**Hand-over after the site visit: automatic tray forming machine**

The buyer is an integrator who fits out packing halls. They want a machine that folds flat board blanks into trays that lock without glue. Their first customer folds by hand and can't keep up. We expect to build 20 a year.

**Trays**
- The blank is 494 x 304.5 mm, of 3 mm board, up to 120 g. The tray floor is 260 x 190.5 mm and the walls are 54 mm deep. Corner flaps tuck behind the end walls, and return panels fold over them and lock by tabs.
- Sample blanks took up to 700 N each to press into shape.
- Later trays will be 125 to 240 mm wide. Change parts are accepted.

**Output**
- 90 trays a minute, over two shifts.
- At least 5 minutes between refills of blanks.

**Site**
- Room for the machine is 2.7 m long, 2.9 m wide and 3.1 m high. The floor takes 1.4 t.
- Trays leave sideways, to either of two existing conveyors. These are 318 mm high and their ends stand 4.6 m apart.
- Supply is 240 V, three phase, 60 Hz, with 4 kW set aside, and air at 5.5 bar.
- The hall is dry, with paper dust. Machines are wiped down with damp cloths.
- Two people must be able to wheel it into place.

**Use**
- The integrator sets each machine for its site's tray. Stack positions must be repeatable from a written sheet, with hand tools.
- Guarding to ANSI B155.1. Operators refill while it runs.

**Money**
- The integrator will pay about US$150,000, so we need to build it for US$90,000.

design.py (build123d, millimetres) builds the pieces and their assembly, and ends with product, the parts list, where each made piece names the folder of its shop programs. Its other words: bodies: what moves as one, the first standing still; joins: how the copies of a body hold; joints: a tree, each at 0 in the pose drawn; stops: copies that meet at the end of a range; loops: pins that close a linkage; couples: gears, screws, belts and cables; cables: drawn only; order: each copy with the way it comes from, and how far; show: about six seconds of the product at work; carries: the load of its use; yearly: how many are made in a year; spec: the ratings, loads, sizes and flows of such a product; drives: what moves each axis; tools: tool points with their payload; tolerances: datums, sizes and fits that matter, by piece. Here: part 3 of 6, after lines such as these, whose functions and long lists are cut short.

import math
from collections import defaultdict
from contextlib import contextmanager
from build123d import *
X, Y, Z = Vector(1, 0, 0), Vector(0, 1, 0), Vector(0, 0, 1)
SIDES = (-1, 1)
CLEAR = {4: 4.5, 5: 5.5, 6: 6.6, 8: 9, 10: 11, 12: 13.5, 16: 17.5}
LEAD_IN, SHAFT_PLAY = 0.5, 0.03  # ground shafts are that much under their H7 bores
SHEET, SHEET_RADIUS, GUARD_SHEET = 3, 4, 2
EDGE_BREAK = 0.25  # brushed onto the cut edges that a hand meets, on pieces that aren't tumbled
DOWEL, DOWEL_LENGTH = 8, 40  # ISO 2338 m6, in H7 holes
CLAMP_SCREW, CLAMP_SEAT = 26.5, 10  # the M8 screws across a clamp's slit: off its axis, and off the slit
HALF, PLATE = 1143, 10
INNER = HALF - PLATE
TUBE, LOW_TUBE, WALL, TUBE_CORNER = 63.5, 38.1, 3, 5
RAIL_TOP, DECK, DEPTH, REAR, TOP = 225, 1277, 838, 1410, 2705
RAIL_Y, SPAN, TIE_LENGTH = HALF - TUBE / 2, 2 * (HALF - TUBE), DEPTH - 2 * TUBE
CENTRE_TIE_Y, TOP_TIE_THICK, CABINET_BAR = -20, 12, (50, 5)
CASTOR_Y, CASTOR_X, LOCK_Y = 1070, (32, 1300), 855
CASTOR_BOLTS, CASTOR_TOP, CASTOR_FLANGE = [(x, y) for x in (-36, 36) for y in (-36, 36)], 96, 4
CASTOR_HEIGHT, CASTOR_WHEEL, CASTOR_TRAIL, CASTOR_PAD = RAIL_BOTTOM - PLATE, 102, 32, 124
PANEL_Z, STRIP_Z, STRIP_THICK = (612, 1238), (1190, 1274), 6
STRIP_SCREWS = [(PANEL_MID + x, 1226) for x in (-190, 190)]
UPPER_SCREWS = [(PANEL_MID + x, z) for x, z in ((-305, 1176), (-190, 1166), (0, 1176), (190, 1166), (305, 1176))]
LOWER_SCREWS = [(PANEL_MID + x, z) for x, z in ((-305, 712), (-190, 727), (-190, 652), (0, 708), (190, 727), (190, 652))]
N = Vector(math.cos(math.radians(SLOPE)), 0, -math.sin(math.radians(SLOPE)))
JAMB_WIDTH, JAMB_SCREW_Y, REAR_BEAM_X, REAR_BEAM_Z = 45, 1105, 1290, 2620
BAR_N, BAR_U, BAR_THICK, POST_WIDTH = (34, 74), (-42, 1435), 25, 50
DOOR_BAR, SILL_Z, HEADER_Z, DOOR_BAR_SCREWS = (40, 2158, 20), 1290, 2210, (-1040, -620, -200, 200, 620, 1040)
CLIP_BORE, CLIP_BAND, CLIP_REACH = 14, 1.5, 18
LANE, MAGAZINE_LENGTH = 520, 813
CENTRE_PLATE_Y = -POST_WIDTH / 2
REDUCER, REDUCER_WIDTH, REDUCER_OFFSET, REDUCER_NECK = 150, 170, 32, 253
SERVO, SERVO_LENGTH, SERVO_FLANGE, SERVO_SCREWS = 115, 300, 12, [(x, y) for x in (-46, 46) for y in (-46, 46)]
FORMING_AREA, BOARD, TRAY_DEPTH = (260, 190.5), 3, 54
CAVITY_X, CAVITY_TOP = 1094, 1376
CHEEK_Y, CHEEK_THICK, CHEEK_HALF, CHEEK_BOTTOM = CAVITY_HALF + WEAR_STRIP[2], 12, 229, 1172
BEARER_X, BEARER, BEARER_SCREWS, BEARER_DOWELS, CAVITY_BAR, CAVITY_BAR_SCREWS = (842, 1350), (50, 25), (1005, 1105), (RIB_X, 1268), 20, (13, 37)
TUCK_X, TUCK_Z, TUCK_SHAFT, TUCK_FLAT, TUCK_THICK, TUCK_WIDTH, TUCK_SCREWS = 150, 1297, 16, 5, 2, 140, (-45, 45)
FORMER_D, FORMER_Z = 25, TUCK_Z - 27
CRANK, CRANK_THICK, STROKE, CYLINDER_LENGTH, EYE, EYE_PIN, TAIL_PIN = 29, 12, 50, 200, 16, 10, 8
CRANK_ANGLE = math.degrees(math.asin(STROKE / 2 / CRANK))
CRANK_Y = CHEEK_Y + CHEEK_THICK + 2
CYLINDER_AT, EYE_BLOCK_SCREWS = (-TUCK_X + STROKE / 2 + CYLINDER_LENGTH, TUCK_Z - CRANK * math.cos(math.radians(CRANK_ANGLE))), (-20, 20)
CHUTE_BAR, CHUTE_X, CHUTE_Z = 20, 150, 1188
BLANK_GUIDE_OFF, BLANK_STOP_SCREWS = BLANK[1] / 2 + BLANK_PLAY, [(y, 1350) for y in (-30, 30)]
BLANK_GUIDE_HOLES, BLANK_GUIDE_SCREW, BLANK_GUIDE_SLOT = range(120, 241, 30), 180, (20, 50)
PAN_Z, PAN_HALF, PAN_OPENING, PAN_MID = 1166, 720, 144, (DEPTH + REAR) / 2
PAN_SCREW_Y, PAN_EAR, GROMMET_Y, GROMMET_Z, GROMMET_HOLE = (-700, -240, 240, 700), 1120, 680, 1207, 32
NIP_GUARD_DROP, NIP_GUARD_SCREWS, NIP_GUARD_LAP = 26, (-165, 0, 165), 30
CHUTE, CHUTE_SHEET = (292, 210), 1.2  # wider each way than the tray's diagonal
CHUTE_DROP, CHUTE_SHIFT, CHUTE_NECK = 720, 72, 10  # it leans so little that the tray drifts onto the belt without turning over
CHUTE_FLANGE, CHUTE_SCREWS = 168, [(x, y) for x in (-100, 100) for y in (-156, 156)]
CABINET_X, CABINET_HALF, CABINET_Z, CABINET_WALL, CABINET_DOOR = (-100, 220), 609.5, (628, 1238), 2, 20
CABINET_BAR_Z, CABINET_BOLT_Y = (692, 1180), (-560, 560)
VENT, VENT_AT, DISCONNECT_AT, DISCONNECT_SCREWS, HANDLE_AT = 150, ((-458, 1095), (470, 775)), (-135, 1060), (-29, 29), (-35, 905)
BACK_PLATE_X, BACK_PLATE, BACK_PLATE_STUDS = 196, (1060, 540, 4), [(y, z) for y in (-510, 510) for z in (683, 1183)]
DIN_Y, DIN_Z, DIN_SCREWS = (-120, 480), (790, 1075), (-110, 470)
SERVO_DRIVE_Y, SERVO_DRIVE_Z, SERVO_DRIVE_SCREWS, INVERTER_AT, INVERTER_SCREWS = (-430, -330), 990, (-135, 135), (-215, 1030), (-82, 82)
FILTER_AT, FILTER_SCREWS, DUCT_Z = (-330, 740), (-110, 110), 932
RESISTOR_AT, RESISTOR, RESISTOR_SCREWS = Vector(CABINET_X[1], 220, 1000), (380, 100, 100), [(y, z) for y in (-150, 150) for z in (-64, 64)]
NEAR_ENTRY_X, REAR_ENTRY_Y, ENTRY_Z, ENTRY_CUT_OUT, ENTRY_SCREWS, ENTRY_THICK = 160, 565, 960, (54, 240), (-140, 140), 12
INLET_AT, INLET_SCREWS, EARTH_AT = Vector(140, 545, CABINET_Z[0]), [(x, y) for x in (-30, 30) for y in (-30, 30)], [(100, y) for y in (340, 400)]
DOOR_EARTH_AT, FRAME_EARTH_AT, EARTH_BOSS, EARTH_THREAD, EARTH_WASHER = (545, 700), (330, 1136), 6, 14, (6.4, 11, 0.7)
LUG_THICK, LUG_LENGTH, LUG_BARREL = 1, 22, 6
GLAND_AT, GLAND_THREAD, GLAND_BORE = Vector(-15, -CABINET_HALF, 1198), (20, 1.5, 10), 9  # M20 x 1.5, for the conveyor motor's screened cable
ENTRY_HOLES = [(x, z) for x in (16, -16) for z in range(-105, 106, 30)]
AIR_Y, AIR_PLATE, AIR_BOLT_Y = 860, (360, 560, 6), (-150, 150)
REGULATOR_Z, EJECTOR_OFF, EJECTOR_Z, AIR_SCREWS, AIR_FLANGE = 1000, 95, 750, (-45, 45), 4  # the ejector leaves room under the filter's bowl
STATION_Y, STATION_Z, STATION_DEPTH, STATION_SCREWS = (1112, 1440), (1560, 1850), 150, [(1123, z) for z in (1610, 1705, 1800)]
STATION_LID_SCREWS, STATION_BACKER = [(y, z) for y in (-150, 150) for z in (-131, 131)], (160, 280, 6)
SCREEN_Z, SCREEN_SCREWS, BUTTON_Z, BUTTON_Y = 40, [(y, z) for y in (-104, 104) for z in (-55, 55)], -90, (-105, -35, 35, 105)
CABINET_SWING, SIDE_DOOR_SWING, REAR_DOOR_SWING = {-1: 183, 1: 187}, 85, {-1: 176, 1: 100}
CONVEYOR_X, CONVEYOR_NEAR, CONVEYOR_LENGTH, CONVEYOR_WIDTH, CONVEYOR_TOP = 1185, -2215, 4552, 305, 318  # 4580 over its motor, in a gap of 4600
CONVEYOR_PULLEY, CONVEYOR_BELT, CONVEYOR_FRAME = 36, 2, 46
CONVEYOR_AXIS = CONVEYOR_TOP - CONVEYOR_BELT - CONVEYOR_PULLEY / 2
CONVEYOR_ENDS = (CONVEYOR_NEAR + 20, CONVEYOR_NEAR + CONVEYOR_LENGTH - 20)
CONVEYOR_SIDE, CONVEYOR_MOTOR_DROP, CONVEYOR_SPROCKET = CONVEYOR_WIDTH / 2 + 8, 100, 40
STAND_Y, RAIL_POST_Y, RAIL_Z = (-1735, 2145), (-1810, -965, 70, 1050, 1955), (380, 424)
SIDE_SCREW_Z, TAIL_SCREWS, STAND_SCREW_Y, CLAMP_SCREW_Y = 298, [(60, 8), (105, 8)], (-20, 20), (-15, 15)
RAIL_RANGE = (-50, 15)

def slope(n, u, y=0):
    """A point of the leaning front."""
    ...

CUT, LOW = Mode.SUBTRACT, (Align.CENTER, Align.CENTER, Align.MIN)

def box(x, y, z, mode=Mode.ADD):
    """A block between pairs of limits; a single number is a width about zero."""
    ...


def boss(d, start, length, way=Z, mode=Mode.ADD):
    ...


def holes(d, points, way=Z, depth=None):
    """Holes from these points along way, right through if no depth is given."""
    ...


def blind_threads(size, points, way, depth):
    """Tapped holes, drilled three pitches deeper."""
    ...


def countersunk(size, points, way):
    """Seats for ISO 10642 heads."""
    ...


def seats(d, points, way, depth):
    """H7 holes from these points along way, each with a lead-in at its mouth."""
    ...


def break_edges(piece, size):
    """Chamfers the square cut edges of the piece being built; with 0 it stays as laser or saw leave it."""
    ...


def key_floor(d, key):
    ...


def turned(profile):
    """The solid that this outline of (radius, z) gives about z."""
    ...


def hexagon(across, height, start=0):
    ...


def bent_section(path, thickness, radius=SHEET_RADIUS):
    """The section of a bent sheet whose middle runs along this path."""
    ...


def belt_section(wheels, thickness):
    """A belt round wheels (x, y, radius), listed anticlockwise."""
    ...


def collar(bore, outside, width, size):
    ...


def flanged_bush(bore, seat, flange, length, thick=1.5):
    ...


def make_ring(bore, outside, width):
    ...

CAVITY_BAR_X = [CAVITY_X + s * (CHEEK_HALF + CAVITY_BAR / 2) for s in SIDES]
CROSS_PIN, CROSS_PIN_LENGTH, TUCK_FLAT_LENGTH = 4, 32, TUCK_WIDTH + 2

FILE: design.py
def make_tuck_shaft():  # when the tucker is closed, x points up and y into the cavity; z runs to the crank
    pin = X.rotate(Axis.Z, CRANK_ANGLE - 90)
    with BuildPart() as shaft:
        Cylinder((TUCK_SHAFT - SHAFT_PLAY) / 2, 2 * (CRANK_Y + CRANK_THICK))
        chamfer(shaft.edges().filter_by(GeomType.CIRCLE), LEAD_IN)
        box((TUCK_FLAT, TUCK_SHAFT), TUCK_SHAFT, TUCK_FLAT_LENGTH, CUT)
        holes(5, [(0, 0, z) for z in TUCK_SCREWS], X)
        holes(CROSS_PIN, [(0, 0, CRANK_Y + CRANK_THICK / 2)], pin)  # H7
    return shaft.part


def make_tucker():  # a hook that reaches over the wall and presses the return panel against the end former
    x, tip = TUCK_FLAT + TUCK_THICK / 2, TUCK_X - FORMING_AREA[0] / 2 + 2 * BOARD + TUCK_THICK / 2
    with BuildPart() as tucker:
        extrude(bent_section([(x, -10), (x, 34), (-14, 42), (FORMER_Z - TUCK_Z + TUCK_THICK, tip)], TUCK_THICK, 3), amount=TUCK_WIDTH / 2, both=True)
        holes(CLEAR[5], [(x - TUCK_THICK, 0, z) for z in TUCK_SCREWS], X, 2 * TUCK_THICK)
    return tucker.part


def make_crank():
    with BuildPart() as crank:
        with BuildSketch() as outline:
            Polygon((-16, -16), (12, -16), (CRANK + 10, -9), (CRANK + 10, 9), (12, 16), (-16, 16), align=None)
            fillet(outline.vertices(), 6)
        extrude(amount=CRANK_THICK)
        seats(TUCK_SHAFT, [(0, 0, 0)], Z, CRANK_THICK)
        holes(8, [(CRANK, 0)])
        holes(CROSS_PIN, [(0, 0, CRANK_THICK / 2)], Y)  # H7
    return crank.part


def make_tuck_bush():
    return flanged_bush(TUCK_SHAFT + 0.06, 18, 24, CHEEK_THICK)


def make_tuck_collar():
    return collar(TUCK_SHAFT, 28, CRANK_THICK, 6)  # DIN 705


CYLINDER_PORTS = [Vector(x, -24, 0) for x in (-24, -114)]


def make_cylinder():  # ISO 6432, 25 x 50; the origin is in its rear eye, the rod leaves toward -x
    with BuildPart() as barrel:
        box((-14, 11), 20, EYE - 0.4)
        boss(28, (-12, 0, 0), 112, -X)
        boss(22, (-124, 0, 0), 16, -X)
        for port in CYLINDER_PORTS:
            boss(12, port, 14, Y)
        holes(TAIL_PIN + 0.06, [(0, 0)])
        holes(25.1, [(-34, 0, 0)], -X, STROKE + 20)
        holes(10.1, [(-100, 0, 0)], -X, 50)
    return barrel.part


def make_cylinder_rod():  # with its piston and rod eye
    with BuildPart() as rod:
        boss(25, (-34, 0, 0), 20, -X)
        boss(10, (-54, 0, 0), CYLINDER_LENGTH - 64, -X)
        boss(15, (18 - CYLINDER_LENGTH + 14, 0, 0), 22, -X)
        boss(26, (-CYLINDER_LENGTH, 0, 0.2 - EYE / 2), EYE - 0.4)
        holes(EYE_PIN + 0.06, [(-CYLINDER_LENGTH, 0)])
    return rod.part


EYE_BLOCK = (20, 56, CRANK_Y + CRANK_THICK - CHEEK_Y - CHEEK_THICK)
SHOULDER_SCREWS = {6: (5, 9.5, 10, 4.5), 8: (6, 11, 13, 5.5), 10: (8, 13, 16, 7)}  # ISO 7379, by shoulder: thread, its length, head, its height


def make_eye_block():  # brings the cylinder's tail into the crank's plane
    with BuildPart() as block:
        box(*EYE_BLOCK[:2], (0, EYE_BLOCK[2]))
        holes(SHOULDER_SCREWS[TAIL_PIN][0], [(0, 0)])
        holes(CLEAR[5], [(0, y) for y in EYE_BLOCK_SCREWS])
    return block.part


def make_shoulder_screw(d, shoulder=EYE):
    size, length, head, high = SHOULDER_SCREWS[d]
    r, end = size / 2, -shoulder - length
    with BuildPart() as screw:
        turned([(0, end), (r - 0.6, end), (r, end + 0.6), (r, -shoulder), (d / 2, -shoulder), (d / 2, 0), (head / 2, 0), (head / 2, high), (0, high)])
        add(hexagon(d / 2, high / 2, high / 2), mode=CUT)
    return screw.part


def make_chute_bar():  # ties the cheeks over the chute's mouth
    with BuildPart() as bar:
        Box(CHUTE_BAR, CHUTE_BAR, 2 * CHEEK_Y)
        for s in SIDES:
            blind_threads(8, [(0, 0, s * CHEEK_Y)], Z * -s, 18)
    return bar.part


def make_blank_stop():  # x leaves the cavity
    mid, z = SHEET / 2, BLANK_STOP_SCREWS[0][1]
    with BuildPart() as stop:
        extrude(bent_section([(mid, z - 14), (mid, CAVITY_TOP + 8), (mid + 10, CAVITY_TOP + 22)], SHEET), amount=50, both=True)
        holes(CLEAR[6], [(0, z, y) for y, z in BLANK_STOP_SCREWS], X)
    return stop.part


def make_blank_guide():  # x leaves the lane; its flare centres the blank
    mid = SHEET / 2
    with BuildPart() as guide:
        extrude(bent_section([(mid + 9, 44), (mid, 28), (mid, mid), (BLANK_GUIDE_SLOT[1] + 12, mid)], SHEET), amount=CHEEK_HALF + CAVITY_BAR, both=True)
        with BuildSketch(Plane.XZ):
            with Locations(*((sum(BLANK_GUIDE_SLOT) / 2, x - CAVITY_X) for x in CAVITY_BAR_X)):
                SlotCenterToCenter(BLANK_GUIDE_SLOT[1] - BLANK_GUIDE_SLOT[0], CLEAR[6])
        extrude(amount=-SHEET, mode=CUT)
    return guide.part


# ---------------------------------------------------------------- floor guard and chutes

CHUTE_WAY = Vector(CHUTE_SHIFT, 0, -CHUTE_DROP).normalized()
PAN_FLOOR, PAN_SCREW_Z, PAN_BOLT_Y = PAN_Z + GUARD_SHEET, DECK - LOW_TUBE / 2, PAN_HALF - NIP_GUARD_LAP / 2


def make_floor_pan(edge=EDGE_BREAK):  # its front wall hangs on the rear top rail, and its rear wall carries the sill from jamb to jamb
    mid, top = GUARD_SHEET / 2, SILL_Z + DOOR_BAR[2] / 2
    with BuildPart() as pan:
        section = bent_section([(DEPTH + mid, DECK - 2), (DEPTH + mid, PAN_Z + mid), (REAR + mid, PAN_Z + mid), (REAR + mid, top)], GUARD_SHEET)
        extrude(section, amount=PAN_HALF, both=True)
        box((REAR, REAR + GUARD_SHEET), (DECK - NIP_GUARD_DROP - GUARD_SHEET, top), 2 * PAN_EAR)
        for s in SIDES:
            box((CAVITY_X - CHUTE[0] / 2, CAVITY_X + CHUTE[0] / 2), (PAN_Z, PAN_FLOOR), (s * LANE - PAN_OPENING, s * LANE + PAN_OPENING), CUT)
        break_edges(pan, edge)
        for s in SIDES:
            holes(CLEAR[5], [(CAVITY_X + x, PAN_Z, s * LANE + y) for x, y in CHUTE_SCREWS], Y, GUARD_SHEET)
            holes(CLEAR[6], [(PAN_MID + x, PAN_Z, s * PAN_BOLT_Y) for x in NIP_GUARD_SCREWS], Y, GUARD_SHEET)
            holes(GROMMET_HOLE, [(DEPTH, GROMMET_Z, s * GROMMET_Y)], X, GUARD_SHEET)
            holes(CLEAR[6], [(REAR, SILL_Z, s * JAMB_SCREW_Y)], X, GUARD_SHEET)
        holes(CLEAR[6], [(DEPTH, PAN_SCREW_Z, y) for y in PAN_SCREW_Y], X, GUARD_SHEET)
        holes(CLEAR[6], [(REAR, SILL_Z, y) for y in DOOR_BAR_SCREWS], X, GUARD_SHEET)  # for M5, with room for the sill's row of threads to stray
    return pan.part


def make_nip_guard(edge=EDGE_BREAK):  # from the bearer, under the idler, to the pan; x leaves the side plate, y = 0 is the bearer's underside
    mid, under = GUARD_SHEET / 2, PAN_Z - DECK
    flange, level, leg = BEARER[0] + mid, -NIP_GUARD_DROP - mid, INNER - PAN_HALF - 6
    with BuildPart() as guard:
        path = [(flange, BEARER[1] - 2), (flange, level), (leg, level), (leg, under - mid), (INNER - PAN_HALF + NIP_GUARD_LAP, under - mid)]
        extrude(bent_section(path, GUARD_SHEET), amount=(REAR - DEPTH) / 2 - 2, both=True)
        break_edges(guard, edge)
        holes(CLEAR[6], [(BEARER[0], BEARER[1] / 2, x) for x in NIP_GUARD_SCREWS], X, GUARD_SHEET)
        holes(CLEAR[6], [(INNER - PAN_BOLT_Y, under, x) for x in NIP_GUARD_SCREWS], -Y, GUARD_SHEET)
    return guard.part


def make_grommet():
    r = GROMMET_HOLE / 2
    with BuildPart() as grommet:
        turned([(r - 3, -3), (r + 3, -3), (r + 3, 0), (r, 0), (r, GUARD_SHEET), (r + 0.8, GUARD_SHEET), (r, GUARD_SHEET + 3), (r - 3, GUARD_SHEET + 3)])
    return grommet.part


def make_drop_guide(edge=EDGE_BREAK):  # the front or rear wall of a chute; x runs down it
    with BuildPart() as guide:
        box((0.5, CHUTE_DROP), CHUTE[1], (0, CHUTE_SHEET))
        break_edges(guide, edge)
    return guide.part


def make_right_chute_side(edge=EDGE_BREAK):  # z leaves the lane
    mid, half = CHUTE_SHEET / 2, CHUTE[0] / 2 + 5
    with BuildPart() as side:
        section = bent_section([(-CHUTE_NECK, mid), (-mid, mid), (-mid, CHUTE_FLANGE - CHUTE[1] / 2)], CHUTE_SHEET)
        extrude(Plane.YZ * section, amount=half, both=True)
        with BuildSketch():
            Polygon((-half, -CHUTE_NECK), (CHUTE_SHIFT - half, -CHUTE_DROP), (CHUTE_SHIFT + half, -CHUTE_DROP), (half, -CHUTE_NECK), align=None)
        extrude(amount=CHUTE_SHEET)
        break_edges(side, edge)
        holes(CLEAR[5], [(x, 0, y - CHUTE[1] / 2) for x, y in CHUTE_SCREWS if y > 0], -Y, CHUTE_SHEET)
    return side.part


def make_left_chute_side(edge=EDGE_BREAK):
    with BuildPart() as side:
        add(mirror(make_right_chute_side(edge), Plane.XY, mode=Mode.PRIVATE))
    return side.part


# ---------------------------------------------------------------- cabinet, air and operator station

CABINET_HINGE, CABINET_HINGE_Z, CABINET_SEAM, VENT_HOLE = (CABINET_X[0] - 10, CABINET_HALF + 5), (760, 1090), 9, 125
CABINET_FACE, CABINET_SEAL, CABINET_LAP = CABINET_X[0] - CABINET_DOOR, CABINET_X[0] - 0.2, 16
CABINET_DOOR_Z = (CABINET_Z[0] + 4, CABINET_Z[1] - 4)
CABINET_BOLTS = [(y, z) for y in CABINET_BOLT_Y for z in CABINET_BAR_Z]

ENTRIES = ((Vector(NEAR_ENTRY_X, -CABINET_HALF, ENTRY_Z), -Y), (Vector(CABINET_X[1], REAR_ENTRY_Y, ENTRY_Z), X))  # each with the way that it looks
CABINET_NUTS = ([([at + Z * z for z in ENTRY_SCREWS], out) for at, out in ENTRIES] + [([INLET_AT + point for point in INLET_SCREWS], -Z)]
                + [([RESISTOR_AT + Vector(0, y, z) for y, z in RESISTOR_SCREWS], X)])  # weld nuts
EARTH_STUDS = [Vector(x, y, CABINET_Z[0] + CABINET_WALL + EARTH_BOSS) for x, y in EARTH_AT]
DOOR_EARTH_STUDS = {s: Vector(CABINET_FACE + CABINET_WALL + EARTH_BOSS, s * DOOR_EARTH_AT[0], DOOR_EARTH_AT[1]) for s in SIDES}
STUD_X = BACK_PLATE_X + BACK_PLATE[2]
MAINS_CABLE, CLAMP_HEIGHT = 12, 9
FLOOR_CLAMP, WALL_CLAMP = Vector(-20, -440, CABINET_Z[0] + CABINET_WALL), Vector(-10, CABINET_WALL - CABINET_HALF, 880)
DOOR_CLAMPS = [Vector(CABINET_FACE + CABINET_WALL, -480, z) for z in (820, 1195)]


def earth_stud(seat, way):
    boss(14, seat, EARTH_BOSS, -way)
    boss(6, seat, EARTH_THREAD, way)


def make_earth_lock_washer():
    return make_ring(*EARTH_WASHER)


def make_earth_lug():
    with BuildPart() as lug:
        Cylinder(6, LUG_THICK, align=LOW)
        box((0, 14), 5, (0, LUG_THICK))
        boss(LUG_BARREL, (12, 0, LUG_THICK / 2), LUG_LENGTH - 12, X)
        holes(EARTH_WASHER[0], [(0, 0)])
    return lug.part


def make_cable_clamp():  # the cable runs along y
    with BuildPart() as clamp:
        box(34, 25, (0, 3))
        boss(MAINS_CABLE + 5, (0, -7, CLAMP_HEIGHT), 14, Y)
        holes(MAINS_CABLE, [(0, 0, CLAMP_HEIGHT)], Y)
    return clamp.part


def make_cabinet():
    (front, back), (bottom, top), wall = CABINET_X, CABINET_Z, CABINET_WALL
    with BuildPart() as case:
        box(CABINET_X, 2 * CABINET_HALF, CABINET_Z)
        box((front + wall, back - wall), 2 * (CABINET_HALF - wall), (bottom + wall, top - wall), CUT)
        box((front, front + wall), 2 * (CABINET_HALF - 22), (bottom + 22, top - 22), CUT)
        for y, z in BACK_PLATE_STUDS:
            boss(16, (STUD_X, y, z), back - wall - STUD_X, X)
        holes(8, [(STUD_X, y, z) for y, z in BACK_PLATE_STUDS], X, 15)
        holes(CLEAR[8], [(back, y, z) for y, z in CABINET_BOLTS], -X, wall)
        holes(56, [INLET_AT], Z, wall)
        with Locations(*(Plane(at, x_dir=Z.cross(out), z_dir=-out) for at, out in ENTRIES)):
            Box(*ENTRY_CUT_OUT, wall, align=LOW, mode=CUT)
        for points, out in CABINET_NUTS:
            for point in points:
                boss(12, point, 10, -out)
            holes(5, points, -out, 10)
        boss(30, GLAND_AT, GLAND_THREAD[2], Y)
        holes(GLAND_THREAD[0], [GLAND_AT], Y, GLAND_THREAD[2])
        for seat in EARTH_STUDS:
            earth_stud(seat, Z)
        for s in SIDES:
            for z in CABINET_HINGE_Z:
                box((CABINET_HINGE[0] - 5, front + 14), (s * (CABINET_HALF - 0.5), s * (CABINET_HINGE[1] + 5)), (z - 24, z))
                boss(6, (CABINET_HINGE[0], s * CABINET_HINGE[1], z), 22)
    return case.part


def cabinet_door(s, vent):
    edges, heights = (CABINET_SEAM + s, s * (CABINET_HALF - 3)), CABINET_DOOR_Z
    with BuildPart() as door:
        box((CABINET_FACE, CABINET_SEAL), edges, heights)
        fillet(door.faces().sort_by(Axis.X)[0].edges(), 3)
        box((CABINET_FACE + CABINET_WALL, CABINET_X[0]), (edges[0] + s * 2, edges[1] - s * 2), (heights[0] + 2, heights[1] - 2), CUT)
        for z in CABINET_HINGE_Z:
            boss(12, (CABINET_HINGE[0], s * CABINET_HINGE[1], z + 0.1), 28)
            box((CABINET_HINGE[0] - 3, CABINET_HINGE[0] + 3), (edges[1], s * CABINET_HINGE[1]), (z + 0.1, z + 28))
            holes(6.1, [(CABINET_HINGE[0], s * CABINET_HINGE[1], z)], Z, 24)
        box((CABINET_FACE, CABINET_X[0]), (vent[0] - VENT_HOLE / 2, vent[0] + VENT_HOLE / 2), (vent[1] - VENT_HOLE / 2, vent[1] + VENT_HOLE / 2), CUT)
        earth_stud(DOOR_EARTH_STUDS[s], X)
    return door.part


def make_near_cabinet_door():
    with BuildPart() as door:
        add(cabinet_door(-1, VENT_AT[0]))
        box((CABINET_SEAL - CABINET_WALL - 0.2, CABINET_SEAL), (CABINET_SEAM - CABINET_LAP - 2, CABINET_SEAM), CABINET_Z, CUT)  # it shuts on the far door's lip
        holes(12, [(CABINET_FACE, *DISCONNECT_AT)], X, CABINET_WALL)
        holes(CLEAR[4], [(CABINET_FACE, DISCONNECT_AT[0], DISCONNECT_AT[1] + z) for z in DISCONNECT_SCREWS], X, CABINET_WALL)
        boss(12, (CABINET_FACE, HANDLE_AT[0] + 25, CABINET_Z[0] + 25), 4, -X)  # foot of the latch rod
    return door.part


def make_far_cabinet_door():
    with BuildPart() as door:
        add(cabinet_door(1, VENT_AT[1]))
        box((CABINET_SEAL - CABINET_WALL, CABINET_SEAL), (CABINET_SEAM - CABINET_LAP, CABINET_SEAM + 2), CABINET_DOOR_Z)  # the latched door traps this lip
    return door.part


def make_cabinet_handle():  # the latch rods behind it are part of the bought door, and not drawn
    with BuildPart() as handle:
        with BuildSketch():
            with Locations((0, -15)):
                SlotOverall(100, 38, rotation=90)
        extrude(amount=14)
        with BuildSketch(Plane.YZ):
            Polygon((12, 12), (12, 38), (-40, 50), (-150, 46), (-160, 30), (-148, 30), (-140, 34), (-45, 36), (-15, 12), align=None)
        extrude(amount=11, both=True)
    return handle.part


def vent(depth):
    half = VENT_HOLE / 2
    with BuildPart() as unit:
        with BuildSketch():
            RectangleRounded(VENT, VENT, 6)
        extrude(amount=10)
        with GridLocations(0, 14, 1, 9):  # louvres
            with Locations((0, 0, 10)):
                Box(118, 8, 12, mode=CUT)
        box(VENT_HOLE - 0.2, VENT_HOLE - 0.2, (-depth, 0))
        for s in SIDES:  # snap catches
            box(20, (s * (half - 1), s * (half + 0.6)), (-CABINET_WALL - 4, -CABINET_WALL))
    return unit.part


def make_filter_fan():
    return vent(66)


def make_outlet_filter():
    return vent(24)


def make_disconnect():
    with BuildPart() as switch:
        box(60, 72, (-CABINET_WALL - 70, -CABINET_WALL))
        holes(4, [(0, y, -CABINET_WALL) for y in DISCONNECT_SCREWS], -Z, 12)
        boss(6, (0, 0, -CABINET_WALL), CABINET_WALL)
    return switch.part


def make_disconnect_plate():
    with BuildPart() as plate:
        turned([(0, 0), (42, 0), (42, 8), (36, 14), (0, 14)])
        holes(CLEAR[4], [(0, y) for y in DISCONNECT_SCREWS])
        holes(9, [(0, y, 6) for y in DISCONNECT_SCREWS], Z, 10)
    return plate.part


def make_disconnect_knob():
    with BuildPart() as knob:
        boss(44, (0, 0, 14), 14)
        with BuildSketch(Plane.XY.offset(28)):
            SlotOverall(62, 16)
        extrude(amount=20)
    return knob.part


def make_back_plate():  # x runs toward the near end
    with BuildPart() as plate:
        with BuildSketch():
            with Locations((0, sum(CABINET_Z) / 2)):
                RectangleRounded(*BACK_PLATE[:2], 5)
        extrude(amount=BACK_PLATE[2])
        holes(CLEAR[8], BACK_PLATE_STUDS)
        holes(4, [(-y, z) for y, z in PANEL_SCREWS])
    return plate.part


PANEL_SCREWS = ([(y, z) for y in DIN_SCREWS for z in (*DIN_Z, DUCT_Z)] + [(y, SERVO_DRIVE_Z + z) for y in SERVO_DRIVE_Y for z in SERVO_DRIVE_SCREWS]
                + [(INVERTER_AT[0], INVERTER_AT[1] + z) for z in INVERTER_SCREWS] + [(FILTER_AT[0] + y, FILTER_AT[1]) for y in FILTER_SCREWS])
DIN_LENGTH, DIN_ENDS = DIN_Y[1] - DIN_Y[0], [(y - sum(DIN_Y) / 2, 0) for y in DIN_SCREWS]


def make_din_rail():  # EN 60715, 35 x 7.5
    with BuildPart() as rail:
        box(DIN_LENGTH, 27, (0, 7.5))
        box(DIN_LENGTH, 35, (6.5, 7.5))
        box(DIN_LENGTH, 25, (1, 7.5), CUT)
        holes(CLEAR[4], DIN_ENDS)
    return rail.part


def make_wire_duct():
    with BuildPart() as duct:
        box(DIN_LENGTH, 50, (0, 70))
        box(DIN_LENGTH, 46, (1, 70), CUT)
        with GridLocations(40, 0, 14, 1):
            with Locations((0, 0, 45)):
                Box(12, 50, 50, mode=CUT)
        holes(CLEAR[4], DIN_ENDS)
    return duct.part


def make_module(width, height, depth, poles):
    """A device that snaps onto the rail, with its terminals above and below."""
    with BuildPart() as module:
        box(width, height, (4.5, depth - 22))
        box(width, height - 36, (depth - 22, depth))
        box(width, 33.8, (4.5, 7.5), CUT)
        box(width, 35.1, (6.4, 7.5), CUT)
        holes(5, [((k + 0.5) * width / poles - width / 2, s * (height / 2 - 9), depth - 22) for k in range(poles) for s in SIDES], -Z, 6)
    return module.part


def make_panel_unit(width, height, depth, screws):
    """A drive or filter on a mounting flange, with its plugs in front."""
    with BuildPart() as unit:
        box(width, height, (0, 1))
        box(width, height - 36, (1, depth))
        box(width - 30, (height / 2 - 70, height / 2 - 35), (depth, depth + 3))
        for y in (-height / 4, 0):
            box(20, (y - 18, y + 18), (depth, depth + 12))
        holes(CLEAR[4], [(0, y) for y in screws])
    return unit.part


RESISTOR_GLAND = Vector(RESISTOR[0] / 2 + 15, 0, RESISTOR[2] / 2)


def make_braking_resistor():  # in a slotted cage on the cabinet's back, where its heat stays out of the controls
    length, height, depth = RESISTOR
    with BuildPart() as cage:
        box(length, height, (ENTRY_THICK, depth))
        with Locations((0, 0, (depth + ENTRY_THICK) / 2)):
            with GridLocations(24, 0, 14, 1):
                Box(8, height, depth - ENTRY_THICK - 24, mode=CUT)
        for x in {x for x, _ in RESISTOR_SCREWS}:
            box((x - 12, x + 12), height + 50, (0, ENTRY_THICK))
        boss(24, RESISTOR_GLAND, 15, -X)
        holes(CLEAR[5], RESISTOR_SCREWS)
    return cage.part


def make_entry_plate():  # its membranes grip each cable and close the spare holes, but are drawn open
    with BuildPart() as plate:
        with BuildSketch():
            RectangleRounded(72, 302, 8)
        extrude(amount=ENTRY_THICK)
        holes(16, ENTRY_HOLES)
        holes(CLEAR[5], [(0, z) for z in ENTRY_SCREWS])
    return plate.part


def make_cable_gland():
    size, _, length = GLAND_THREAD
    with BuildPart() as gland:
        turned([(0, -length), (size / 2, -length), (size / 2, 20), (size / 2 - 3, 25), (0, 25)])
        add(hexagon(24, 4))
        add(hexagon(24, 10, 9))
        holes(GLAND_BORE, [(0, 0)])
    return gland.part


def make_mains_inlet():  # IEC 60309, 32 A, three poles and earth
    with BuildPart() as inlet:
        with BuildSketch():
            RectangleRounded(76, 76, 6)
        extrude(amount=ENTRY_THICK)
        boss(64, (0, 0, 0), 60)
        boss(54, (0, 0, 0), 30, -Z)
        holes(58, [(0, 0, 60)], -Z, 45)
        with PolarLocations(12.5, 4):
            Cylinder(3, 55, align=LOW)
        holes(CLEAR[5], INLET_SCREWS)
    return inlet.part


def make_air_plate(edge=EDGE_BREAK):
    with BuildPart() as plate:
        with BuildSketch():
            with Locations((0, sum(CABINET_BAR_Z) / 2)):
                RectangleRounded(*AIR_PLATE[:2], 8)
        extrude(amount=AIR_PLATE[2])
        break_edges(plate, edge)
        holes(CLEAR[8], [(y, z) for y in AIR_BOLT_Y for z in CABINET_BAR_Z])
        holes(5, [(off + y, z) for off, z in ((0, REGULATOR_Z), (-EJECTOR_OFF, EJECTOR_Z), (EJECTOR_OFF, EJECTOR_Z)) for y in AIR_SCREWS])
    return plate.part


def air_flange():
    box(110, 30, (0, AIR_FLANGE))
    holes(CLEAR[5], [(y, 0) for y in AIR_SCREWS])


def make_regulator():  # lockable dump valve, filter regulator and pressure switch
    with BuildPart() as unit:
        air_flange()
        box(66, 60, (AIR_FLANGE, 72))
        box(230, (-60, -14), (14, 62))
        boss(52, (0, -60, 38), 105, -Y)
        boss(40, (0, 30, 38), 55, Y)
        boss(34, (-88, -14, 38), 70, Y)
        boss(24, (115, -37, 38), 22, X)  # 1/2 NPT inlet
    return unit.part


def make_gauge():
    with BuildPart() as gauge:
        boss(52, (0, 0, 72), 24)
        holes(46, [(0, 0, 96)], -Z, 2)
    return gauge.part


def make_valve_bank():
    with BuildPart() as bank:
        air_flange()
        box(72, 130, (AIR_FLANGE, 36))
        with GridLocations(0, 21, 1, 6):
            with Locations((0, 0, 58)):
                Box(70, 19, 44)
    return bank.part


def make_ejector():  # with its valve, filter, silencer and vacuum switch
    with BuildPart() as ejector:
        air_flange()
        box(60, 44, (AIR_FLANGE, 70))
        boss(30, (0, -22, 36), 70, -Y)
        box(34, (22, 50), (20, 60))
    return ejector.part


STATION_SIZE = (STATION_Y[1] - STATION_Y[0], STATION_Z[1] - STATION_Z[0])
STATION_MID = (sum(STATION_Y) / 2, sum(STATION_Z) / 2)
STATION_GLAND = (-10, -STATION_SIZE[1] / 2, 70)


def make_station():  # z points to the operator
    with BuildPart() as case:
        with BuildSketch():
            RectangleRounded(*STATION_SIZE, 5)
        extrude(amount=STATION_DEPTH)
        box(STATION_SIZE[0] - 4, STATION_SIZE[1] - 4, (2, STATION_DEPTH), CUT)
        for x, y in STATION_LID_SCREWS:
            box((x - 13, x + 13), (y - 13, y + 13), (STATION_DEPTH - 16, STATION_DEPTH))
        boss(28, STATION_GLAND, 22, -Y)
        holes(18, [Vector(STATION_GLAND) + Y * 3], -Y, 30)
        holes(CLEAR[6], [(y - STATION_MID[0], z - STATION_MID[1], 0) for y, z in STATION_SCREWS], Z, 2)
        holes(5, [(x, y, STATION_DEPTH) for x, y in STATION_LID_SCREWS], -Z, 14)
    return case.part


def make_station_backer():  # spreads a blow on the stop button over the box's back
    with BuildPart() as plate:
        with BuildSketch():
            with Locations((STATION_Y[0] + 3 + STATION_BACKER[0] / 2, STATION_MID[1])):
                RectangleRounded(*STATION_BACKER[:2], 4)
        extrude(amount=STATION_BACKER[2])
        holes(CLEAR[6], STATION_SCREWS)
    return plate.part


def make_station_lid(edge=EDGE_BREAK):
    with BuildPart() as lid:
        with BuildSketch():
            RectangleRounded(*STATION_SIZE, 5)
            with Locations((0, SCREEN_Z)):
                RectangleRounded(192, 138, 2, mode=CUT)
        extrude(amount=SHEET)
        break_edges(lid, edge)
        holes(22.5, [(y, BUTTON_Z) for y in BUTTON_Y])
        holes(CLEAR[5], STATION_LID_SCREWS)
        holes(CLEAR[4], [(y, SCREEN_Z + z) for y, z in SCREEN_SCREWS])
    return lid.part


def make_screen():
    with BuildPart() as screen:
        with BuildSketch():
            RectangleRounded(224, 160, 6)
        extrude(amount=11)
        box(155, 92, (10, 11), CUT)
        box(190, 136, (-40, 0))
        holes(4, [(y, z, 0) for y, z in SCREEN_SCREWS], Z, 9)
    return screen.part


def make_button(cap, high):  # 22 mm panel button with its contact block
    with BuildPart() as button:
        turned([(0, -50), (9, -50), (9, -16), (11, -16), (11, 0), (15, 0), (15, 8), (cap / 2, 8), (cap / 2, high - 3), (cap / 2 - 4, high), (0, high)])
    return button.part


# ---------------------------------------------------------------- discharge conveyor, as bought; x = 0 is its middle

GUARD_X, TAIL_LENGTH = (CONVEYOR_SIDE + 2, CONVEYOR_SIDE + 40), 135
CONVEYOR_UNDER = CONVEYOR_TOP - CONVEYOR_BELT - CONVEYOR_FRAME
TAIL_THICK, GUARD_FLANGE, MOTOR_SCREWS = 9, 5, [(x, -CONVEYOR_MOTOR_DROP) for x in (-41, 41)]
TIE_POINTS = [Vector(CONVEYOR_SIDE, s * RAIL_Y, SIDE_SCREW_Z) for s in SIDES]
CLAMP_POINTS = {s: [Vector(s * CONVEYOR_SIDE, y + off, SIDE_SCREW_Z) for y in RAIL_POST_Y for off in CLAMP_SCREW_Y] for s in SIDES}
STAND_POINTS = {s: [Vector(s * CONVEYOR_SIDE, y + off, SIDE_SCREW_Z) for y in STAND_Y for off in STAND_SCREW_Y] for s in SIDES}
TAIL_POINTS = {s: [Vector(s * (GUARD_X[0] - TAIL_THICK), y - way * along, CONVEYOR_AXIS + up) for y, way in zip(CONVEYOR_ENDS, SIDES) for along, up in TAIL_SCREWS] for s in SIDES}
FRAME_THREADS = {s: STAND_POINTS[s] + TAIL_POINTS[s] + CLAMP_POINTS[s] + TIE_POINTS * (s > 0) for s in SIDES}


def make_conveyor_frame():
    top, (near, far) = CONVEYOR_TOP - CONVEYOR_BELT - 0.1, CONVEYOR_ENDS
    with BuildPart() as frame:
        box(2 * CONVEYOR_SIDE, (near + TAIL_LENGTH, far - TAIL_LENGTH), (CONVEYOR_UNDER, top))
        box(CONVEYOR_WIDTH + 2, (near, far), (CONVEYOR_UNDER, CONVEYOR_AXIS - 13), CUT)
        box(2 * (GUARD_X[0] - TAIL_THICK), (near + 22, far - 22), (top - 20, top))
        for s in SIDES:  # T-slots
            box((s * CONVEYOR_SIDE, s * (CONVEYOR_SIDE - 3)), (near, far), (CONVEYOR_UNDER + 8, CONVEYOR_UNDER + 16), CUT)
            holes(6, FRAME_THREADS[s], X * -s, 18)
    return frame.part


def make_tail_plate():  # x runs along the conveyor from the pulley
    with BuildPart() as plate:
        with BuildSketch():
            Circle(17.5)
            Polygon((0, 17.5), (0, -17.5), (30, -28), (TAIL_LENGTH, -28), (TAIL_LENGTH, 17.5), align=None)
        extrude(amount=TAIL_THICK / 2, both=True)
        holes(12.1, [(0, 0)])
        holes(CLEAR[6], TAIL_SCREWS)
    return plate.part


def conveyor_pulley():
    Cylinder(CONVEYOR_PULLEY / 2, CONVEYOR_WIDTH + 1.6)
    Cylinder(6, 2 * CONVEYOR_SIDE)


def sprocket(start):
    boss(12, (0, 0, start), GUARD_X[0] + 12 - start)
    boss(CONVEYOR_SPROCKET, (0, 0, GUARD_X[0] + 10), 20)


def make_conveyor_idler():
    with BuildPart() as pulley:
        conveyor_pulley()
    return pulley.part


def make_conveyor_drive_pulley():
    with BuildPart() as pulley:
        conveyor_pulley()
        sprocket(0)
    return pulley.part


def make_conveyor_belt():
    with BuildPart() as belt:
        extrude(belt_section([(y, 0, CONVEYOR_PULLEY / 2) for y in CONVEYOR_ENDS], CONVEYOR_BELT), amount=CONVEYOR_WIDTH / 2, both=True)
    return belt.part


def make_conveyor_guard():  # on the drive pulley's axis, y up
    with BuildPart() as guard:
        box((0, TAIL_LENGTH - 15), (-24, 17), (GUARD_X[0], GUARD_X[0] + GUARD_FLANGE))
        box(96, (-CONVEYOR_MOTOR_DROP - 15, -CONVEYOR_MOTOR_DROP + 15), (GUARD_X[0], GUARD_X[0] + GUARD_FLANGE))
        holes(CLEAR[6], TAIL_SCREWS + MOTOR_SCREWS)
        for radius, span, mode in ((34, GUARD_X, Mode.ADD), (30, (GUARD_X[0] + GUARD_FLANGE, GUARD_X[1] - 3), CUT)):
            with BuildSketch(Plane.XY.offset(span[0])):
                with Locations((0, -CONVEYOR_MOTOR_DROP / 2)):
                    SlotCenterToCenter(CONVEYOR_MOTOR_DROP, 2 * radius, rotation=90)
            extrude(amount=span[1] - span[0], mode=mode)
        holes(14, [(0, y, GUARD_X[0]) for y in (0, -CONVEYOR_MOTOR_DROP)], Z, GUARD_FLANGE)
    return guard.part


MOTOR_GLAND = (80, 50)


def make_conveyor_gearmotor():
    with BuildPart() as motor:
        with BuildSketch(Plane.XY.offset(GUARD_X[0])):
            RectangleRounded(96, 80, 8)
        extrude(amount=-60)
        boss(78, (0, 0, GUARD_X[0] - 60), 115, -Z)
        box((30, MOTOR_GLAND[0]), 50, (MOTOR_GLAND[1] - 35, MOTOR_GLAND[1] + 35))  # terminal box
        holes(6, [(x, 0, GUARD_X[0]) for x, _ in MOTOR_SCREWS], -Z, 14)
        holes(12.1, [(0, 0, GUARD_X[0])], -Z, 55)
        holes(50.2, [(0, 0, GUARD_X[0] - 29.9)], -Z, 20.2)
    return motor.part


def make_conveyor_gearmotor_output():
    with BuildPart() as shaft:
        sprocket(GUARD_X[0] - 50)
        boss(50, (0, 0, GUARD_X[0] - 50), 20)
    return shaft.part


def make_conveyor_drive_belt():
    with BuildPart() as belt:
        extrude(belt_section([(0, y, CONVEYOR_SPROCKET / 2) for y in (-CONVEYOR_MOTOR_DROP, 0)], 2), amount=15)
    return belt.part


STAND_LEG, STAND_FOOT = (40, 80, 215), 8


def make_conveyor_stand():
    with BuildPart() as stand:
        box(2 * CONVEYOR_SIDE, 40, (40, 120))
        for z in (60, 100):
            for s in SIDES:
                box(2 * CONVEYOR_SIDE, (s * 14, s * 20), (z - 4, z + 4), CUT)
        box(2 * CONVEYOR_SIDE, 8, (114, 120), CUT)
        for s in SIDES:
            inner, outer = s * CONVEYOR_SIDE, s * (CONVEYOR_SIDE + STAND_LEG[0])
            box((inner, outer), STAND_LEG[1], (STAND_FOOT, STAND_LEG[2]))
            for k in SIDES:  # T-slots
                box((outer, outer - s * 6), (k * 16, k * 24), (STAND_FOOT, STAND_LEG[2]), CUT)
                box((inner + s * 16, inner + s * 24), (k * 34, k * 40), (STAND_FOOT, STAND_LEG[2]), CUT)
            holes(10, [((inner + outer) / 2, k * 20, STAND_LEG[2]) for k in SIDES], -Z, 40)
            holes(8, [((inner + outer) / 2, y, STAND_FOOT) for y in STAND_SCREW_Y], Z, 20)
            box((inner, inner + s * STRIP_THICK), 66, (STAND_LEG[2], CONVEYOR_TOP - 6))
        holes(CLEAR[6], [(0, y, SIDE_SCREW_Z) for y in STAND_SCREW_Y], X)
    return stand.part


def make_stand_foot():
    with BuildPart() as foot:
        with BuildSketch():
            SlotOverall(200, 64, rotation=90)
        extrude(amount=STAND_FOOT)
        holes(12, [(0, s * 72) for s in SIDES])
        countersunk(8, [(0, y, 0) for y in STAND_SCREW_Y], Z)
    return foot.part


RAIL_X, RAIL_POST_X, RAIL_MID = (CONVEYOR_WIDTH / 2 - 2, CONVEYOR_WIDTH / 2 + 10), CONVEYOR_SIDE + 40, sum(RAIL_Z) / 2
RAIL_ROD, RAIL_CLAMP, RAIL_HEAD, KNOB_STUD = 135, (56, 50, 20), 16, 10
RAIL_STEM, RAIL_POST_AT = 12, RAIL_POST_X - CONVEYOR_SIDE
RAIL_FOOT, RAIL_SHOULDER = (SIDE_SCREW_Z - RAIL_MID + s * RAIL_CLAMP[2] / 2 - end for s, end in zip(SIDES, RAIL_RANGE[::-1]))


def make_guide_rail():
    with BuildPart() as rail:
        box(RAIL_X, (CONVEYOR_ENDS[0] + 10, CONVEYOR_ENDS[1] - 10), RAIL_Z)
        fillet(rail.edges().filter_by(Axis.Y), 3)
        holes(8, [(RAIL_X[1], y, RAIL_MID) for y in RAIL_POST_Y], -X, KNOB_STUD)
    return rail.part


def make_rail_rod():
    with BuildPart() as rod:
        turned([(0, -8), (4, -8), (4, 0), (6, 0), (6, RAIL_ROD), (0, RAIL_ROD)])
        holes(8, [(0, 0, RAIL_ROD)], -Z, KNOB_STUD + 3)
    return rod.part


def make_rail_post():  # the origin is on its rod; its stem slides in the bracket, between the shoulder and a screw's head
    r = RAIL_STEM / 2
    with BuildPart() as post:
        turned([(0, RAIL_FOOT), (r - LEAD_IN, RAIL_FOOT), (r, RAIL_FOOT + LEAD_IN), (r, RAIL_SHOULDER), (r + 2, RAIL_SHOULDER), (r + 2, 0), (0, 0)])
        box(26, 26, (-22, RAIL_HEAD))
        holes(12.1, [(0, 0, 0)], X)
        holes(8, [(0, 0, 0)], Z, RAIL_HEAD)
        holes(8, [(0, 0, RAIL_FOOT)], Z, 15)
    return post.part


def make_rail_clamp():
    with BuildPart() as clamp:
        box((0, RAIL_CLAMP[0]), *RAIL_CLAMP[1:])
        holes(RAIL_STEM + 0.1, [(RAIL_POST_AT, 0)])
        holes(8, [(RAIL_POST_AT, 0, 0)], X, RAIL_CLAMP[0])
        holes(CLEAR[6], [(0, y, 0) for y in CLAMP_SCREW_Y], X)
    return clamp.part


def make_star_knob():
    with BuildPart() as knob:
        turned([(0, -KNOB_STUD), (4, -KNOB_STUD), (4, 0), (8, 0), (8, 12), (0, 12)])
        with BuildSketch(Plane.XY.offset(12)):
            Circle(10)
            with PolarLocations(11, 3):
                SlotOverall(24, 12)
        extrude(amount=11)
    return knob.part


def make_conveyor_tie():  # registers the conveyor under the cavities
    with BuildPart() as tie:
        box(40, (RAIL_TOP, SIDE_SCREW_Z + 12), (0, STRIP_THICK))
        holes(CLEAR[6], [(0, SIDE_SCREW_Z)])
    return tie.part


# ================================================================ where each copy stands, in the order of assembly

places, bodies, joins, steps = defaultdict(list), defaultdict(list), [], [[]]
bodies["frame"] = []
SCREW_KINDS = {"Cap screw": "ISO4762", "Button screw": "ISO7380", "Sunk screw": "ISO10642", "Bolt": "ISO4017", "Set screw": "ISO4026", "Nut": "ISO4032",
               "Lock nut": "ISO10511", "Washer": "ISO7089"}
NUT_HEIGHT, INSERT_HEIGHT = {4: 3.2, 5: 4.7, 6: 5.2, 8: 6.8, 12: 10.8}, {4: 1.8, 5: 1.5, 8: 2.4, 12: 3.6}
WASHERS = {5: (5.3, 10, 1), 6: (6.4, 12, 1.6), 8: (8.4, 16, 1.6), 10: (10.5, 20, 2), 12: (13, 24, 2.5)}


def frame(origin, z, x=None):
    return Location(Plane(origin, z_dir=z) if x is None else Plane(origin, x_dir=x, z_dir=z))


def facing(origin, z, up=Z):
    """The piece's z along z, and its y along up."""
    return frame(origin, z, up.cross(z))


def upright(y, x=0, z=0):
    """For what is drawn in side view: its x and y become x and z, and its thickness runs from y toward the viewer."""
    return frame((x, y, z), -Y, X)


def leaning(y, n=0, u=0):
    """The same for what is drawn in n and u."""
    return frame(slope(n, u, y), -Y, N)


def far(s, a, b):
    """Where a plate starts that lies between a and b on side s."""
    return max(s * a, s * b)


def xz(points, y):
    return [Vector(x, y, z) for x, z in points]


def place(name, at, body="frame"):
    places[name].append(at)
    bodies[body].append(f"{name}-{len(places[name])}")
    return bodies[body][-1]


def step(copies, way, travel, then=()):
    """then: the further moves that lead from there into the open."""
    short = lambda move: [round(v, 4) for v in move]
    steps[-1].append({"put": list(copies), **({"path": [short(way * travel), *map(short, then)]} if then else {"from": short(way), "travel": travel})})


def put(name, at, way=Z, body="frame", travel=80, then=(), **joined):
    """One copy, the side that it comes from, and what it is joined to."""
    copy = place(name, at, body)
    step([copy], way, travel, then)
    joins.extend([copy, other, how] for how, others in joined.items() for other in others)
    return copy


def wound(name, at, body="frame"):
    steps[-1].append({"put": [place(name, at, body)], "in_place": "wound"})
    return steps[-1][-1]["put"][0]


def screws(kind, size, length, points, way, body="frame", nuts=None, washers=False, then=()):
    """Screws that bear at these points and go in along way; those in tapped metal take medium threadlocker, or a dry nylon patch where they pass through polycarbonate.

    nuts: the thickness between head and nut. Washers and then belong to the nuts, if there are any, and else to the heads.
    """
    name = f"{kind} M{size}x{length}" if kind == "Bolt" else f"{kind} screw M{size}x{length}"
    under = WASHERS[size][2] if washers else 0
    row = lambda piece, depth, out: [place(piece, frame(Vector(p) + way * depth, out), body) for p in points]
    if washers and not nuts:
        step(row(f"Washer M{size}", 0, -way), -way, 10, then)
    step(row(name, 0 if nuts else -under, -way), -way, length + 4, () if nuts else then)
    if nuts:
        if washers:
            step(row(f"Washer M{size}", nuts, way), way, length - nuts + 4, then)
        step(row(f"Lock nut M{size}", nuts + under, way), way, length - nuts + 4, then)


def set_screw(size, length, axis, way, radius, body="frame"):
    """Its tip bears on a shaft of that radius, from the side way."""
    return put(f"Set screw M{size}x{length}", frame(Vector(axis) + way * (radius + length), way), way, body, 40)


def clamp_screws(at, heights, body="frame"):
    """Across the slit of the clamp that stands there."""
    local = Plane(at)
    screws("Cap", 8, 25, [local.from_local_coords((-CLAMP_SCREW, CLAMP_SEAT, z)) for z in heights], -local.y_dir, body)


def dowel(at, way, into, body="frame"):
    """Pressed in along way until its end is flush at that point."""
    put("Dowel", frame(at, way), -way, body, DOWEL_LENGTH + 4, press=[into])


def clip(at, out, foot, body="frame", through=None):
    """A cable clip on the face that looks toward out, with its foot toward foot. through: the sheet that it is bolted to, if that isn't tapped."""
    put("Cable clip", frame(at, out, foot), out, body, 40)
    hole = Vector(at) + foot * CLIP_REACH
    if through:
        screws("Button", 4, 12, [hole - out * through], out, body, through + CLIP_BAND)
    else:
        screws("Button", 4, 8, [hole + out * CLIP_BAND], -out, body)


def key(size, d, axis, way, body, along=Y):
    return put("Key {}x{}x{}".format(*size), frame(Vector(axis) + way * key_floor(d, size), way, along), way, body, 20)


@contextmanager
def group(name, way=Z, travel=150, then=()):
    steps.append([])
    yield
    own = steps.pop()
    steps[-1].append({"group": name, "steps": own})
    step(["@" + name], way, travel, then)


NAMES = {-1: "near", 1: "far"}
joints, couples, loops, drives, stops = [], [], [], [], []


def joint(name, on, at, axis, kind="hinge", **more):
    """A joint and the body that it moves share their name."""
    joints.append({"name": name, "type": kind, "on": on, "moves": name, "at": list(Vector(at)), "axis": list(axis), **more})


def couple(follows, drive, between, **more):
    couples.append({"follows": follows, "drive": drive, "between": between, **more})


def lay_base():
    low, high, front, back = RAIL_TOP - TUBE / 2, DECK - LOW_TUBE / 2, TUBE / 2, DEPTH - TUBE / 2
    rails, legs = {}, {}
    rails[-1] = put("Side rail", frame((SHEET, -RAIL_Y, low), X, Y))
    cross = [put("Cross rail", frame((x, -SPAN / 2, low), Y, X), weld=[rails[-1]]) for x in (front, back)]
    rails[1] = put("Side rail", frame((SHEET, RAIL_Y, low), X, Y), weld=cross)
    put("Lower tie", frame((TUBE, 0, low), X, Y), weld=cross)
    for s in SIDES:
        for x, way in ((0, -X), (REAR - SHEET, X)):
            put("Rail cap", frame((x, s * RAIL_Y, low), X, Y), way, weld=[rails[s]])
        legs[s] = [put("Leg", Location((x, s * RAIL_Y, RAIL_TOP)), weld=[rails[s]]) for x in (front, back)]
    for z, name in zip(CABINET_BAR_Z, ("Lower panel bar", "Upper panel bar")):
        ends = [put(name, upright(far(s, HALF - SHEET - PLATE, HALF - SHEET)), Y * s, weld=legs[s]) for s in SIDES]
        put("Cabinet bar", frame((CABINET_X[1], SHEET - INNER, z + CABINET_BAR[0] / 2), Y, X), travel=DECK - z + TUBE, weld=ends)
    tops = [put("Top rail", frame((x, -SPAN / 2, high), Y, X), weld=[legs[s][k] for s in SIDES]) for k, x in enumerate((front, back))]
    tie = put("Centre tie", frame((TUBE, CENTRE_TIE_Y, high), X, Y), weld=tops)
    for s in SIDES:
        put("Top tie", frame((TUBE, s * RAIL_Y, DECK), X, Y), weld=legs[s])
        put("Gusset", upright(far(s, INNER, HALF), DEPTH, DECK), X, weld=[legs[s][1]])
        put("Conveyor tie", facing((CONVEYOR_X + CONVEYOR_SIDE, s * RAIL_Y, 0), X), weld=[rails[s]])
        put("Front castor plate", Location((CASTOR_X[0], s * (CASTOR_Y + LOCK_Y) / 2, CASTOR_HEIGHT)), -Z, weld=[cross[0]])
        put("Rear castor plate", Location((CASTOR_X[1], s * RAIL_Y, CASTOR_HEIGHT)), -Z, weld=[rails[s]])
    plate = put("Centre plate", upright(CENTRE_PLATE_Y), weld=[tie])
    put("Post foot", leaning(0, BAR_N[1]), Y, weld=[plate])
    for s in SIDES:
        for x, y in ((CASTOR_X[0], CASTOR_Y), (CASTOR_X[1], RAIL_Y)):
            at = Vector(x, s * y, CASTOR_HEIGHT)
            step([place("Castor", frame(at, Z, Y)), place("Castor wheel", frame((x, at.Y + CASTOR_TRAIL, CASTOR_WHEEL / 2), X))], -Z, 40)
            screws("Bolt", 8, 12, [at + Vector(a, b, -CASTOR_FLANGE) for a, b in CASTOR_BOLTS], Z)
        at = Vector(CASTOR_X[0], s * LOCK_Y, CASTOR_HEIGHT)
        put("Floor lock", Location(at), -Z)
        screws("Bolt", 8, 12, [at + Vector(a, b, -CASTOR_FLANGE) for a, b in CASTOR_BOLTS], Z)
        put("End panel", upright(far(s, HALF - SHEET, HALF)), Y * s)
        screws("Button", 8, 12, xz(UPPER_SCREWS + LOWER_SCREWS, s * HALF), Y * -s)
        put("Panel strip", upright(far(s, HALF, HALF + STRIP_THICK)), Y * s)
        screws("Button", 8, 20, xz(STRIP_SCREWS, s * (HALF + STRIP_THICK)), Y * -s)


# name: width, height, depth, terminals a side
MODULES = {"Power supply": (60, 124, 125, 4), "Controller": (160, 110, 105, 12), "Input output module": (100, 100, 95, 8), "Safety relay": (90, 100, 120, 12),
           "Network switch": (30, 110, 100, 2), "Breaker": (54, 86, 76, 3), "Small breaker": (54, 86, 76, 3),
           "Contactor": (45, 80, 92, 4), "Motor relay": (22, 90, 85, 2), "Terminal strip": (120, 62, 55, 15)}
DIN_ROWS = (["Breaker"] + ["Small breaker"] * 2 + ["Contactor"] * 2 + ["Motor relay"] * 2 + ["Terminal strip"],
            ["Power supply", "Controller", "Input output module", "Safety relay", "Network switch"])
PANEL_UNITS = {"Servo drive": (80, 290, 190, SERVO_DRIVE_SCREWS), "Inverter": (72, 184, 140, INVERTER_SCREWS), "Line filter": (80, 240, 70, FILTER_SCREWS)}


def lay_earth(stud, way, toward, body="frame", then=()):
    """One earth wire's lug on its bare boss, then the lock washer and nut."""
    for name, height in (("Earth lug", 0), ("Earth lock washer", LUG_THICK), ("Nut M6", EARTH_WASHER[2] + LUG_THICK)):
        put(name, frame(stud + way * height, way, toward), way, body, 40, then)

def lay_cabinet():
    on_plate = lambda y, z, up=Z: facing((BACK_PLATE_X, y, z), -X, up)
    with group("cabinet", -X, 450):
        case = put("Cabinet", Location())
        with group("back plate", -X, 330):
            put("Back plate", facing((STUD_X, 0, 0), -X))
            rails = [put("DIN rail", on_plate(sum(DIN_Y) / 2, z), -X) for z in DIN_Z]
            put("Wire duct", on_plate(sum(DIN_Y) / 2, DUCT_Z), -X)
            for y in SERVO_DRIVE_Y:
                put("Servo drive", on_plate(y, SERVO_DRIVE_Z), -X)
            put("Inverter", on_plate(*INVERTER_AT), -X)
            put("Line filter", on_plate(*FILTER_AT, Y), -X)
            screws("Cap", 4, 6, [(BACK_PLATE_X - 1, y, z) for y, z in PANEL_SCREWS], X)
            for rail, z, row in zip(rails, DIN_Z, DIN_ROWS):
                y = DIN_Y[0] + 30
                for name in row:
                    width = MODULES[name][0]
                    put(name, on_plate(y + width / 2, z), -X, snap=[rail])
                    y += width + 10
        screws("Cap", 8, 16, [(BACK_PLATE_X, y, z) for y, z in BACK_PLATE_STUDS], X)
        for at, out in ENTRIES:
            put("Entry plate", facing(at, out), out)
        put("Cable gland", facing(GLAND_AT, -Y), -Y)
        put("Mains inlet", facing(INLET_AT, -Z, Y), -Z)
        put("Braking resistor", facing(RESISTOR_AT, X), X)
        for points, out in CABINET_NUTS:
            screws("Cap", 5, 20, [point + out * ENTRY_THICK for point in points], -out)
        for stud in EARTH_STUDS:
            lay_earth(stud, Z, -X, then=[X * -300])
        for at, way, along in ((FLOOR_CLAMP, Z, Y), (WALL_CLAMP, Y, Z)):
            put("Cable clamp", facing(at, way, along), way, travel=40, then=[X * -200], glue=[case])
    screws("Cap", 8, 20, [(CABINET_X[1] - CABINET_WALL, y, z) for y, z in CABINET_BOLTS], X, nuts=CABINET_WALL + CABINET_BAR[1])
    on_door = lambda at: facing((CABINET_FACE, *at), -X)
    for s, vent_at, unit in ((1, VENT_AT[1], "Outlet filter"), (-1, VENT_AT[0], "Filter fan")):
        door = f"{NAMES[s]} cabinet door"
        with group(door, Z, 24, [X * -150]):
            leaf = place(door.capitalize(), Location(), door)
            step([leaf] + [place("Cabinet handle", on_door(HANDLE_AT), door) for _ in range(s < 0)], -X, 80)
            put(unit, on_door(vent_at), -X, door, snap=[leaf])
            lay_earth(DOOR_EARTH_STUDS[s], X, Z, door)
            if s < 0:
                put("Disconnect", on_door(DISCONNECT_AT), X, door)
                step([place(name, on_door(DISCONNECT_AT), door) for name in ("Disconnect plate", "Disconnect knob")], -X, 40)
                screws("Cap", 4, 16, [(CABINET_FACE - 6, DISCONNECT_AT[0], DISCONNECT_AT[1] + z) for z in DISCONNECT_SCREWS], X, door)
                for at in DOOR_CLAMPS:
                    put("Cable clamp", facing(at, X, Y), X, door, glue=[leaf])
        joint(door, "frame", (CABINET_HINGE[0], s * CABINET_HINGE[1], CABINET_HINGE_Z[0]), Z * -s, range=[0, CABINET_SWING[s]], lifts_off=True,
              **({"after": {"near cabinet door": 90}} if s > 0 else {}))
    seat = Vector(FRAME_EARTH_AT[0], HALF - SHEET - PLATE, FRAME_EARTH_AT[1])
    for name, height in (("Earth lug", 0), ("Earth lock washer", LUG_THICK)):
        put(name, frame(seat - Y * height, -Y, -Z), -Y, then=[X * 700])
    screws("Cap", 6, 10, [seat - Y * (EARTH_WASHER[2] + LUG_THICK)], Y, then=[Y * -80, X * 700])
    face = CABINET_X[1] - AIR_PLATE[2]
    for s in SIDES:
        put("Air plate", facing((CABINET_X[1], s * AIR_Y, 0), -X), -X, travel=260)
        screws("Cap", 8, 25, [(face, s * AIR_Y + y, z) for y in AIR_BOLT_Y for z in CABINET_BAR_Z], X, nuts=AIR_PLATE[2] + CABINET_BAR[1])
        step([place(name, facing((face, s * AIR_Y, REGULATOR_Z), -X)) for name in (("Regulator", "Gauge") if s < 0 else ("Valve bank",))], -X, 260)
        put("Ejector", facing((face, s * (AIR_Y + EJECTOR_OFF), EJECTOR_Z), -X), -X, travel=260)
        screws("Cap", 5, 10, [(face - AIR_FLANGE, s * (AIR_Y + off) + y, z) for y in AIR_SCREWS for off, z in ((0, REGULATOR_Z), (EJECTOR_OFF, EJECTOR_Z))], X)


def servo_drive(name, reducer, centre, output, key_way, ratio, travel):
    """A reducer that comes from the near side, with its servo under it."""
    rotor, face = f"{name} rotor", centre + Vector(REDUCER_OFFSET, 0, -REDUCER_NECK)
    with group(f"{name} drive", -Y, travel):
        case, sleeve = place(reducer, upright(centre.Y, centre.X, centre.Z)), place(f"{reducer} output", frame(centre, -Y, key_way), output)
        pinion = place(f"{reducer} input", frame(face, Z, X), rotor)
        step([case, sleeve, pinion], Z, 80)
        motor = [place(f"{name.capitalize()} servo", frame(face, Z, X)), place(f"{name.capitalize()} servo rotor", frame(face, Z, X), rotor)]
        step(motor, -Z, 70)
        screws("Cap", 8, 25, [face + Vector(x, y, -SERVO_FLANGE) for x, y in SERVO_SCREWS], Z)
    joint(rotor, "frame", face, Z)
    couple(rotor, output, [pinion, sleeve], ratio=ratio, unit=True)
    return motor
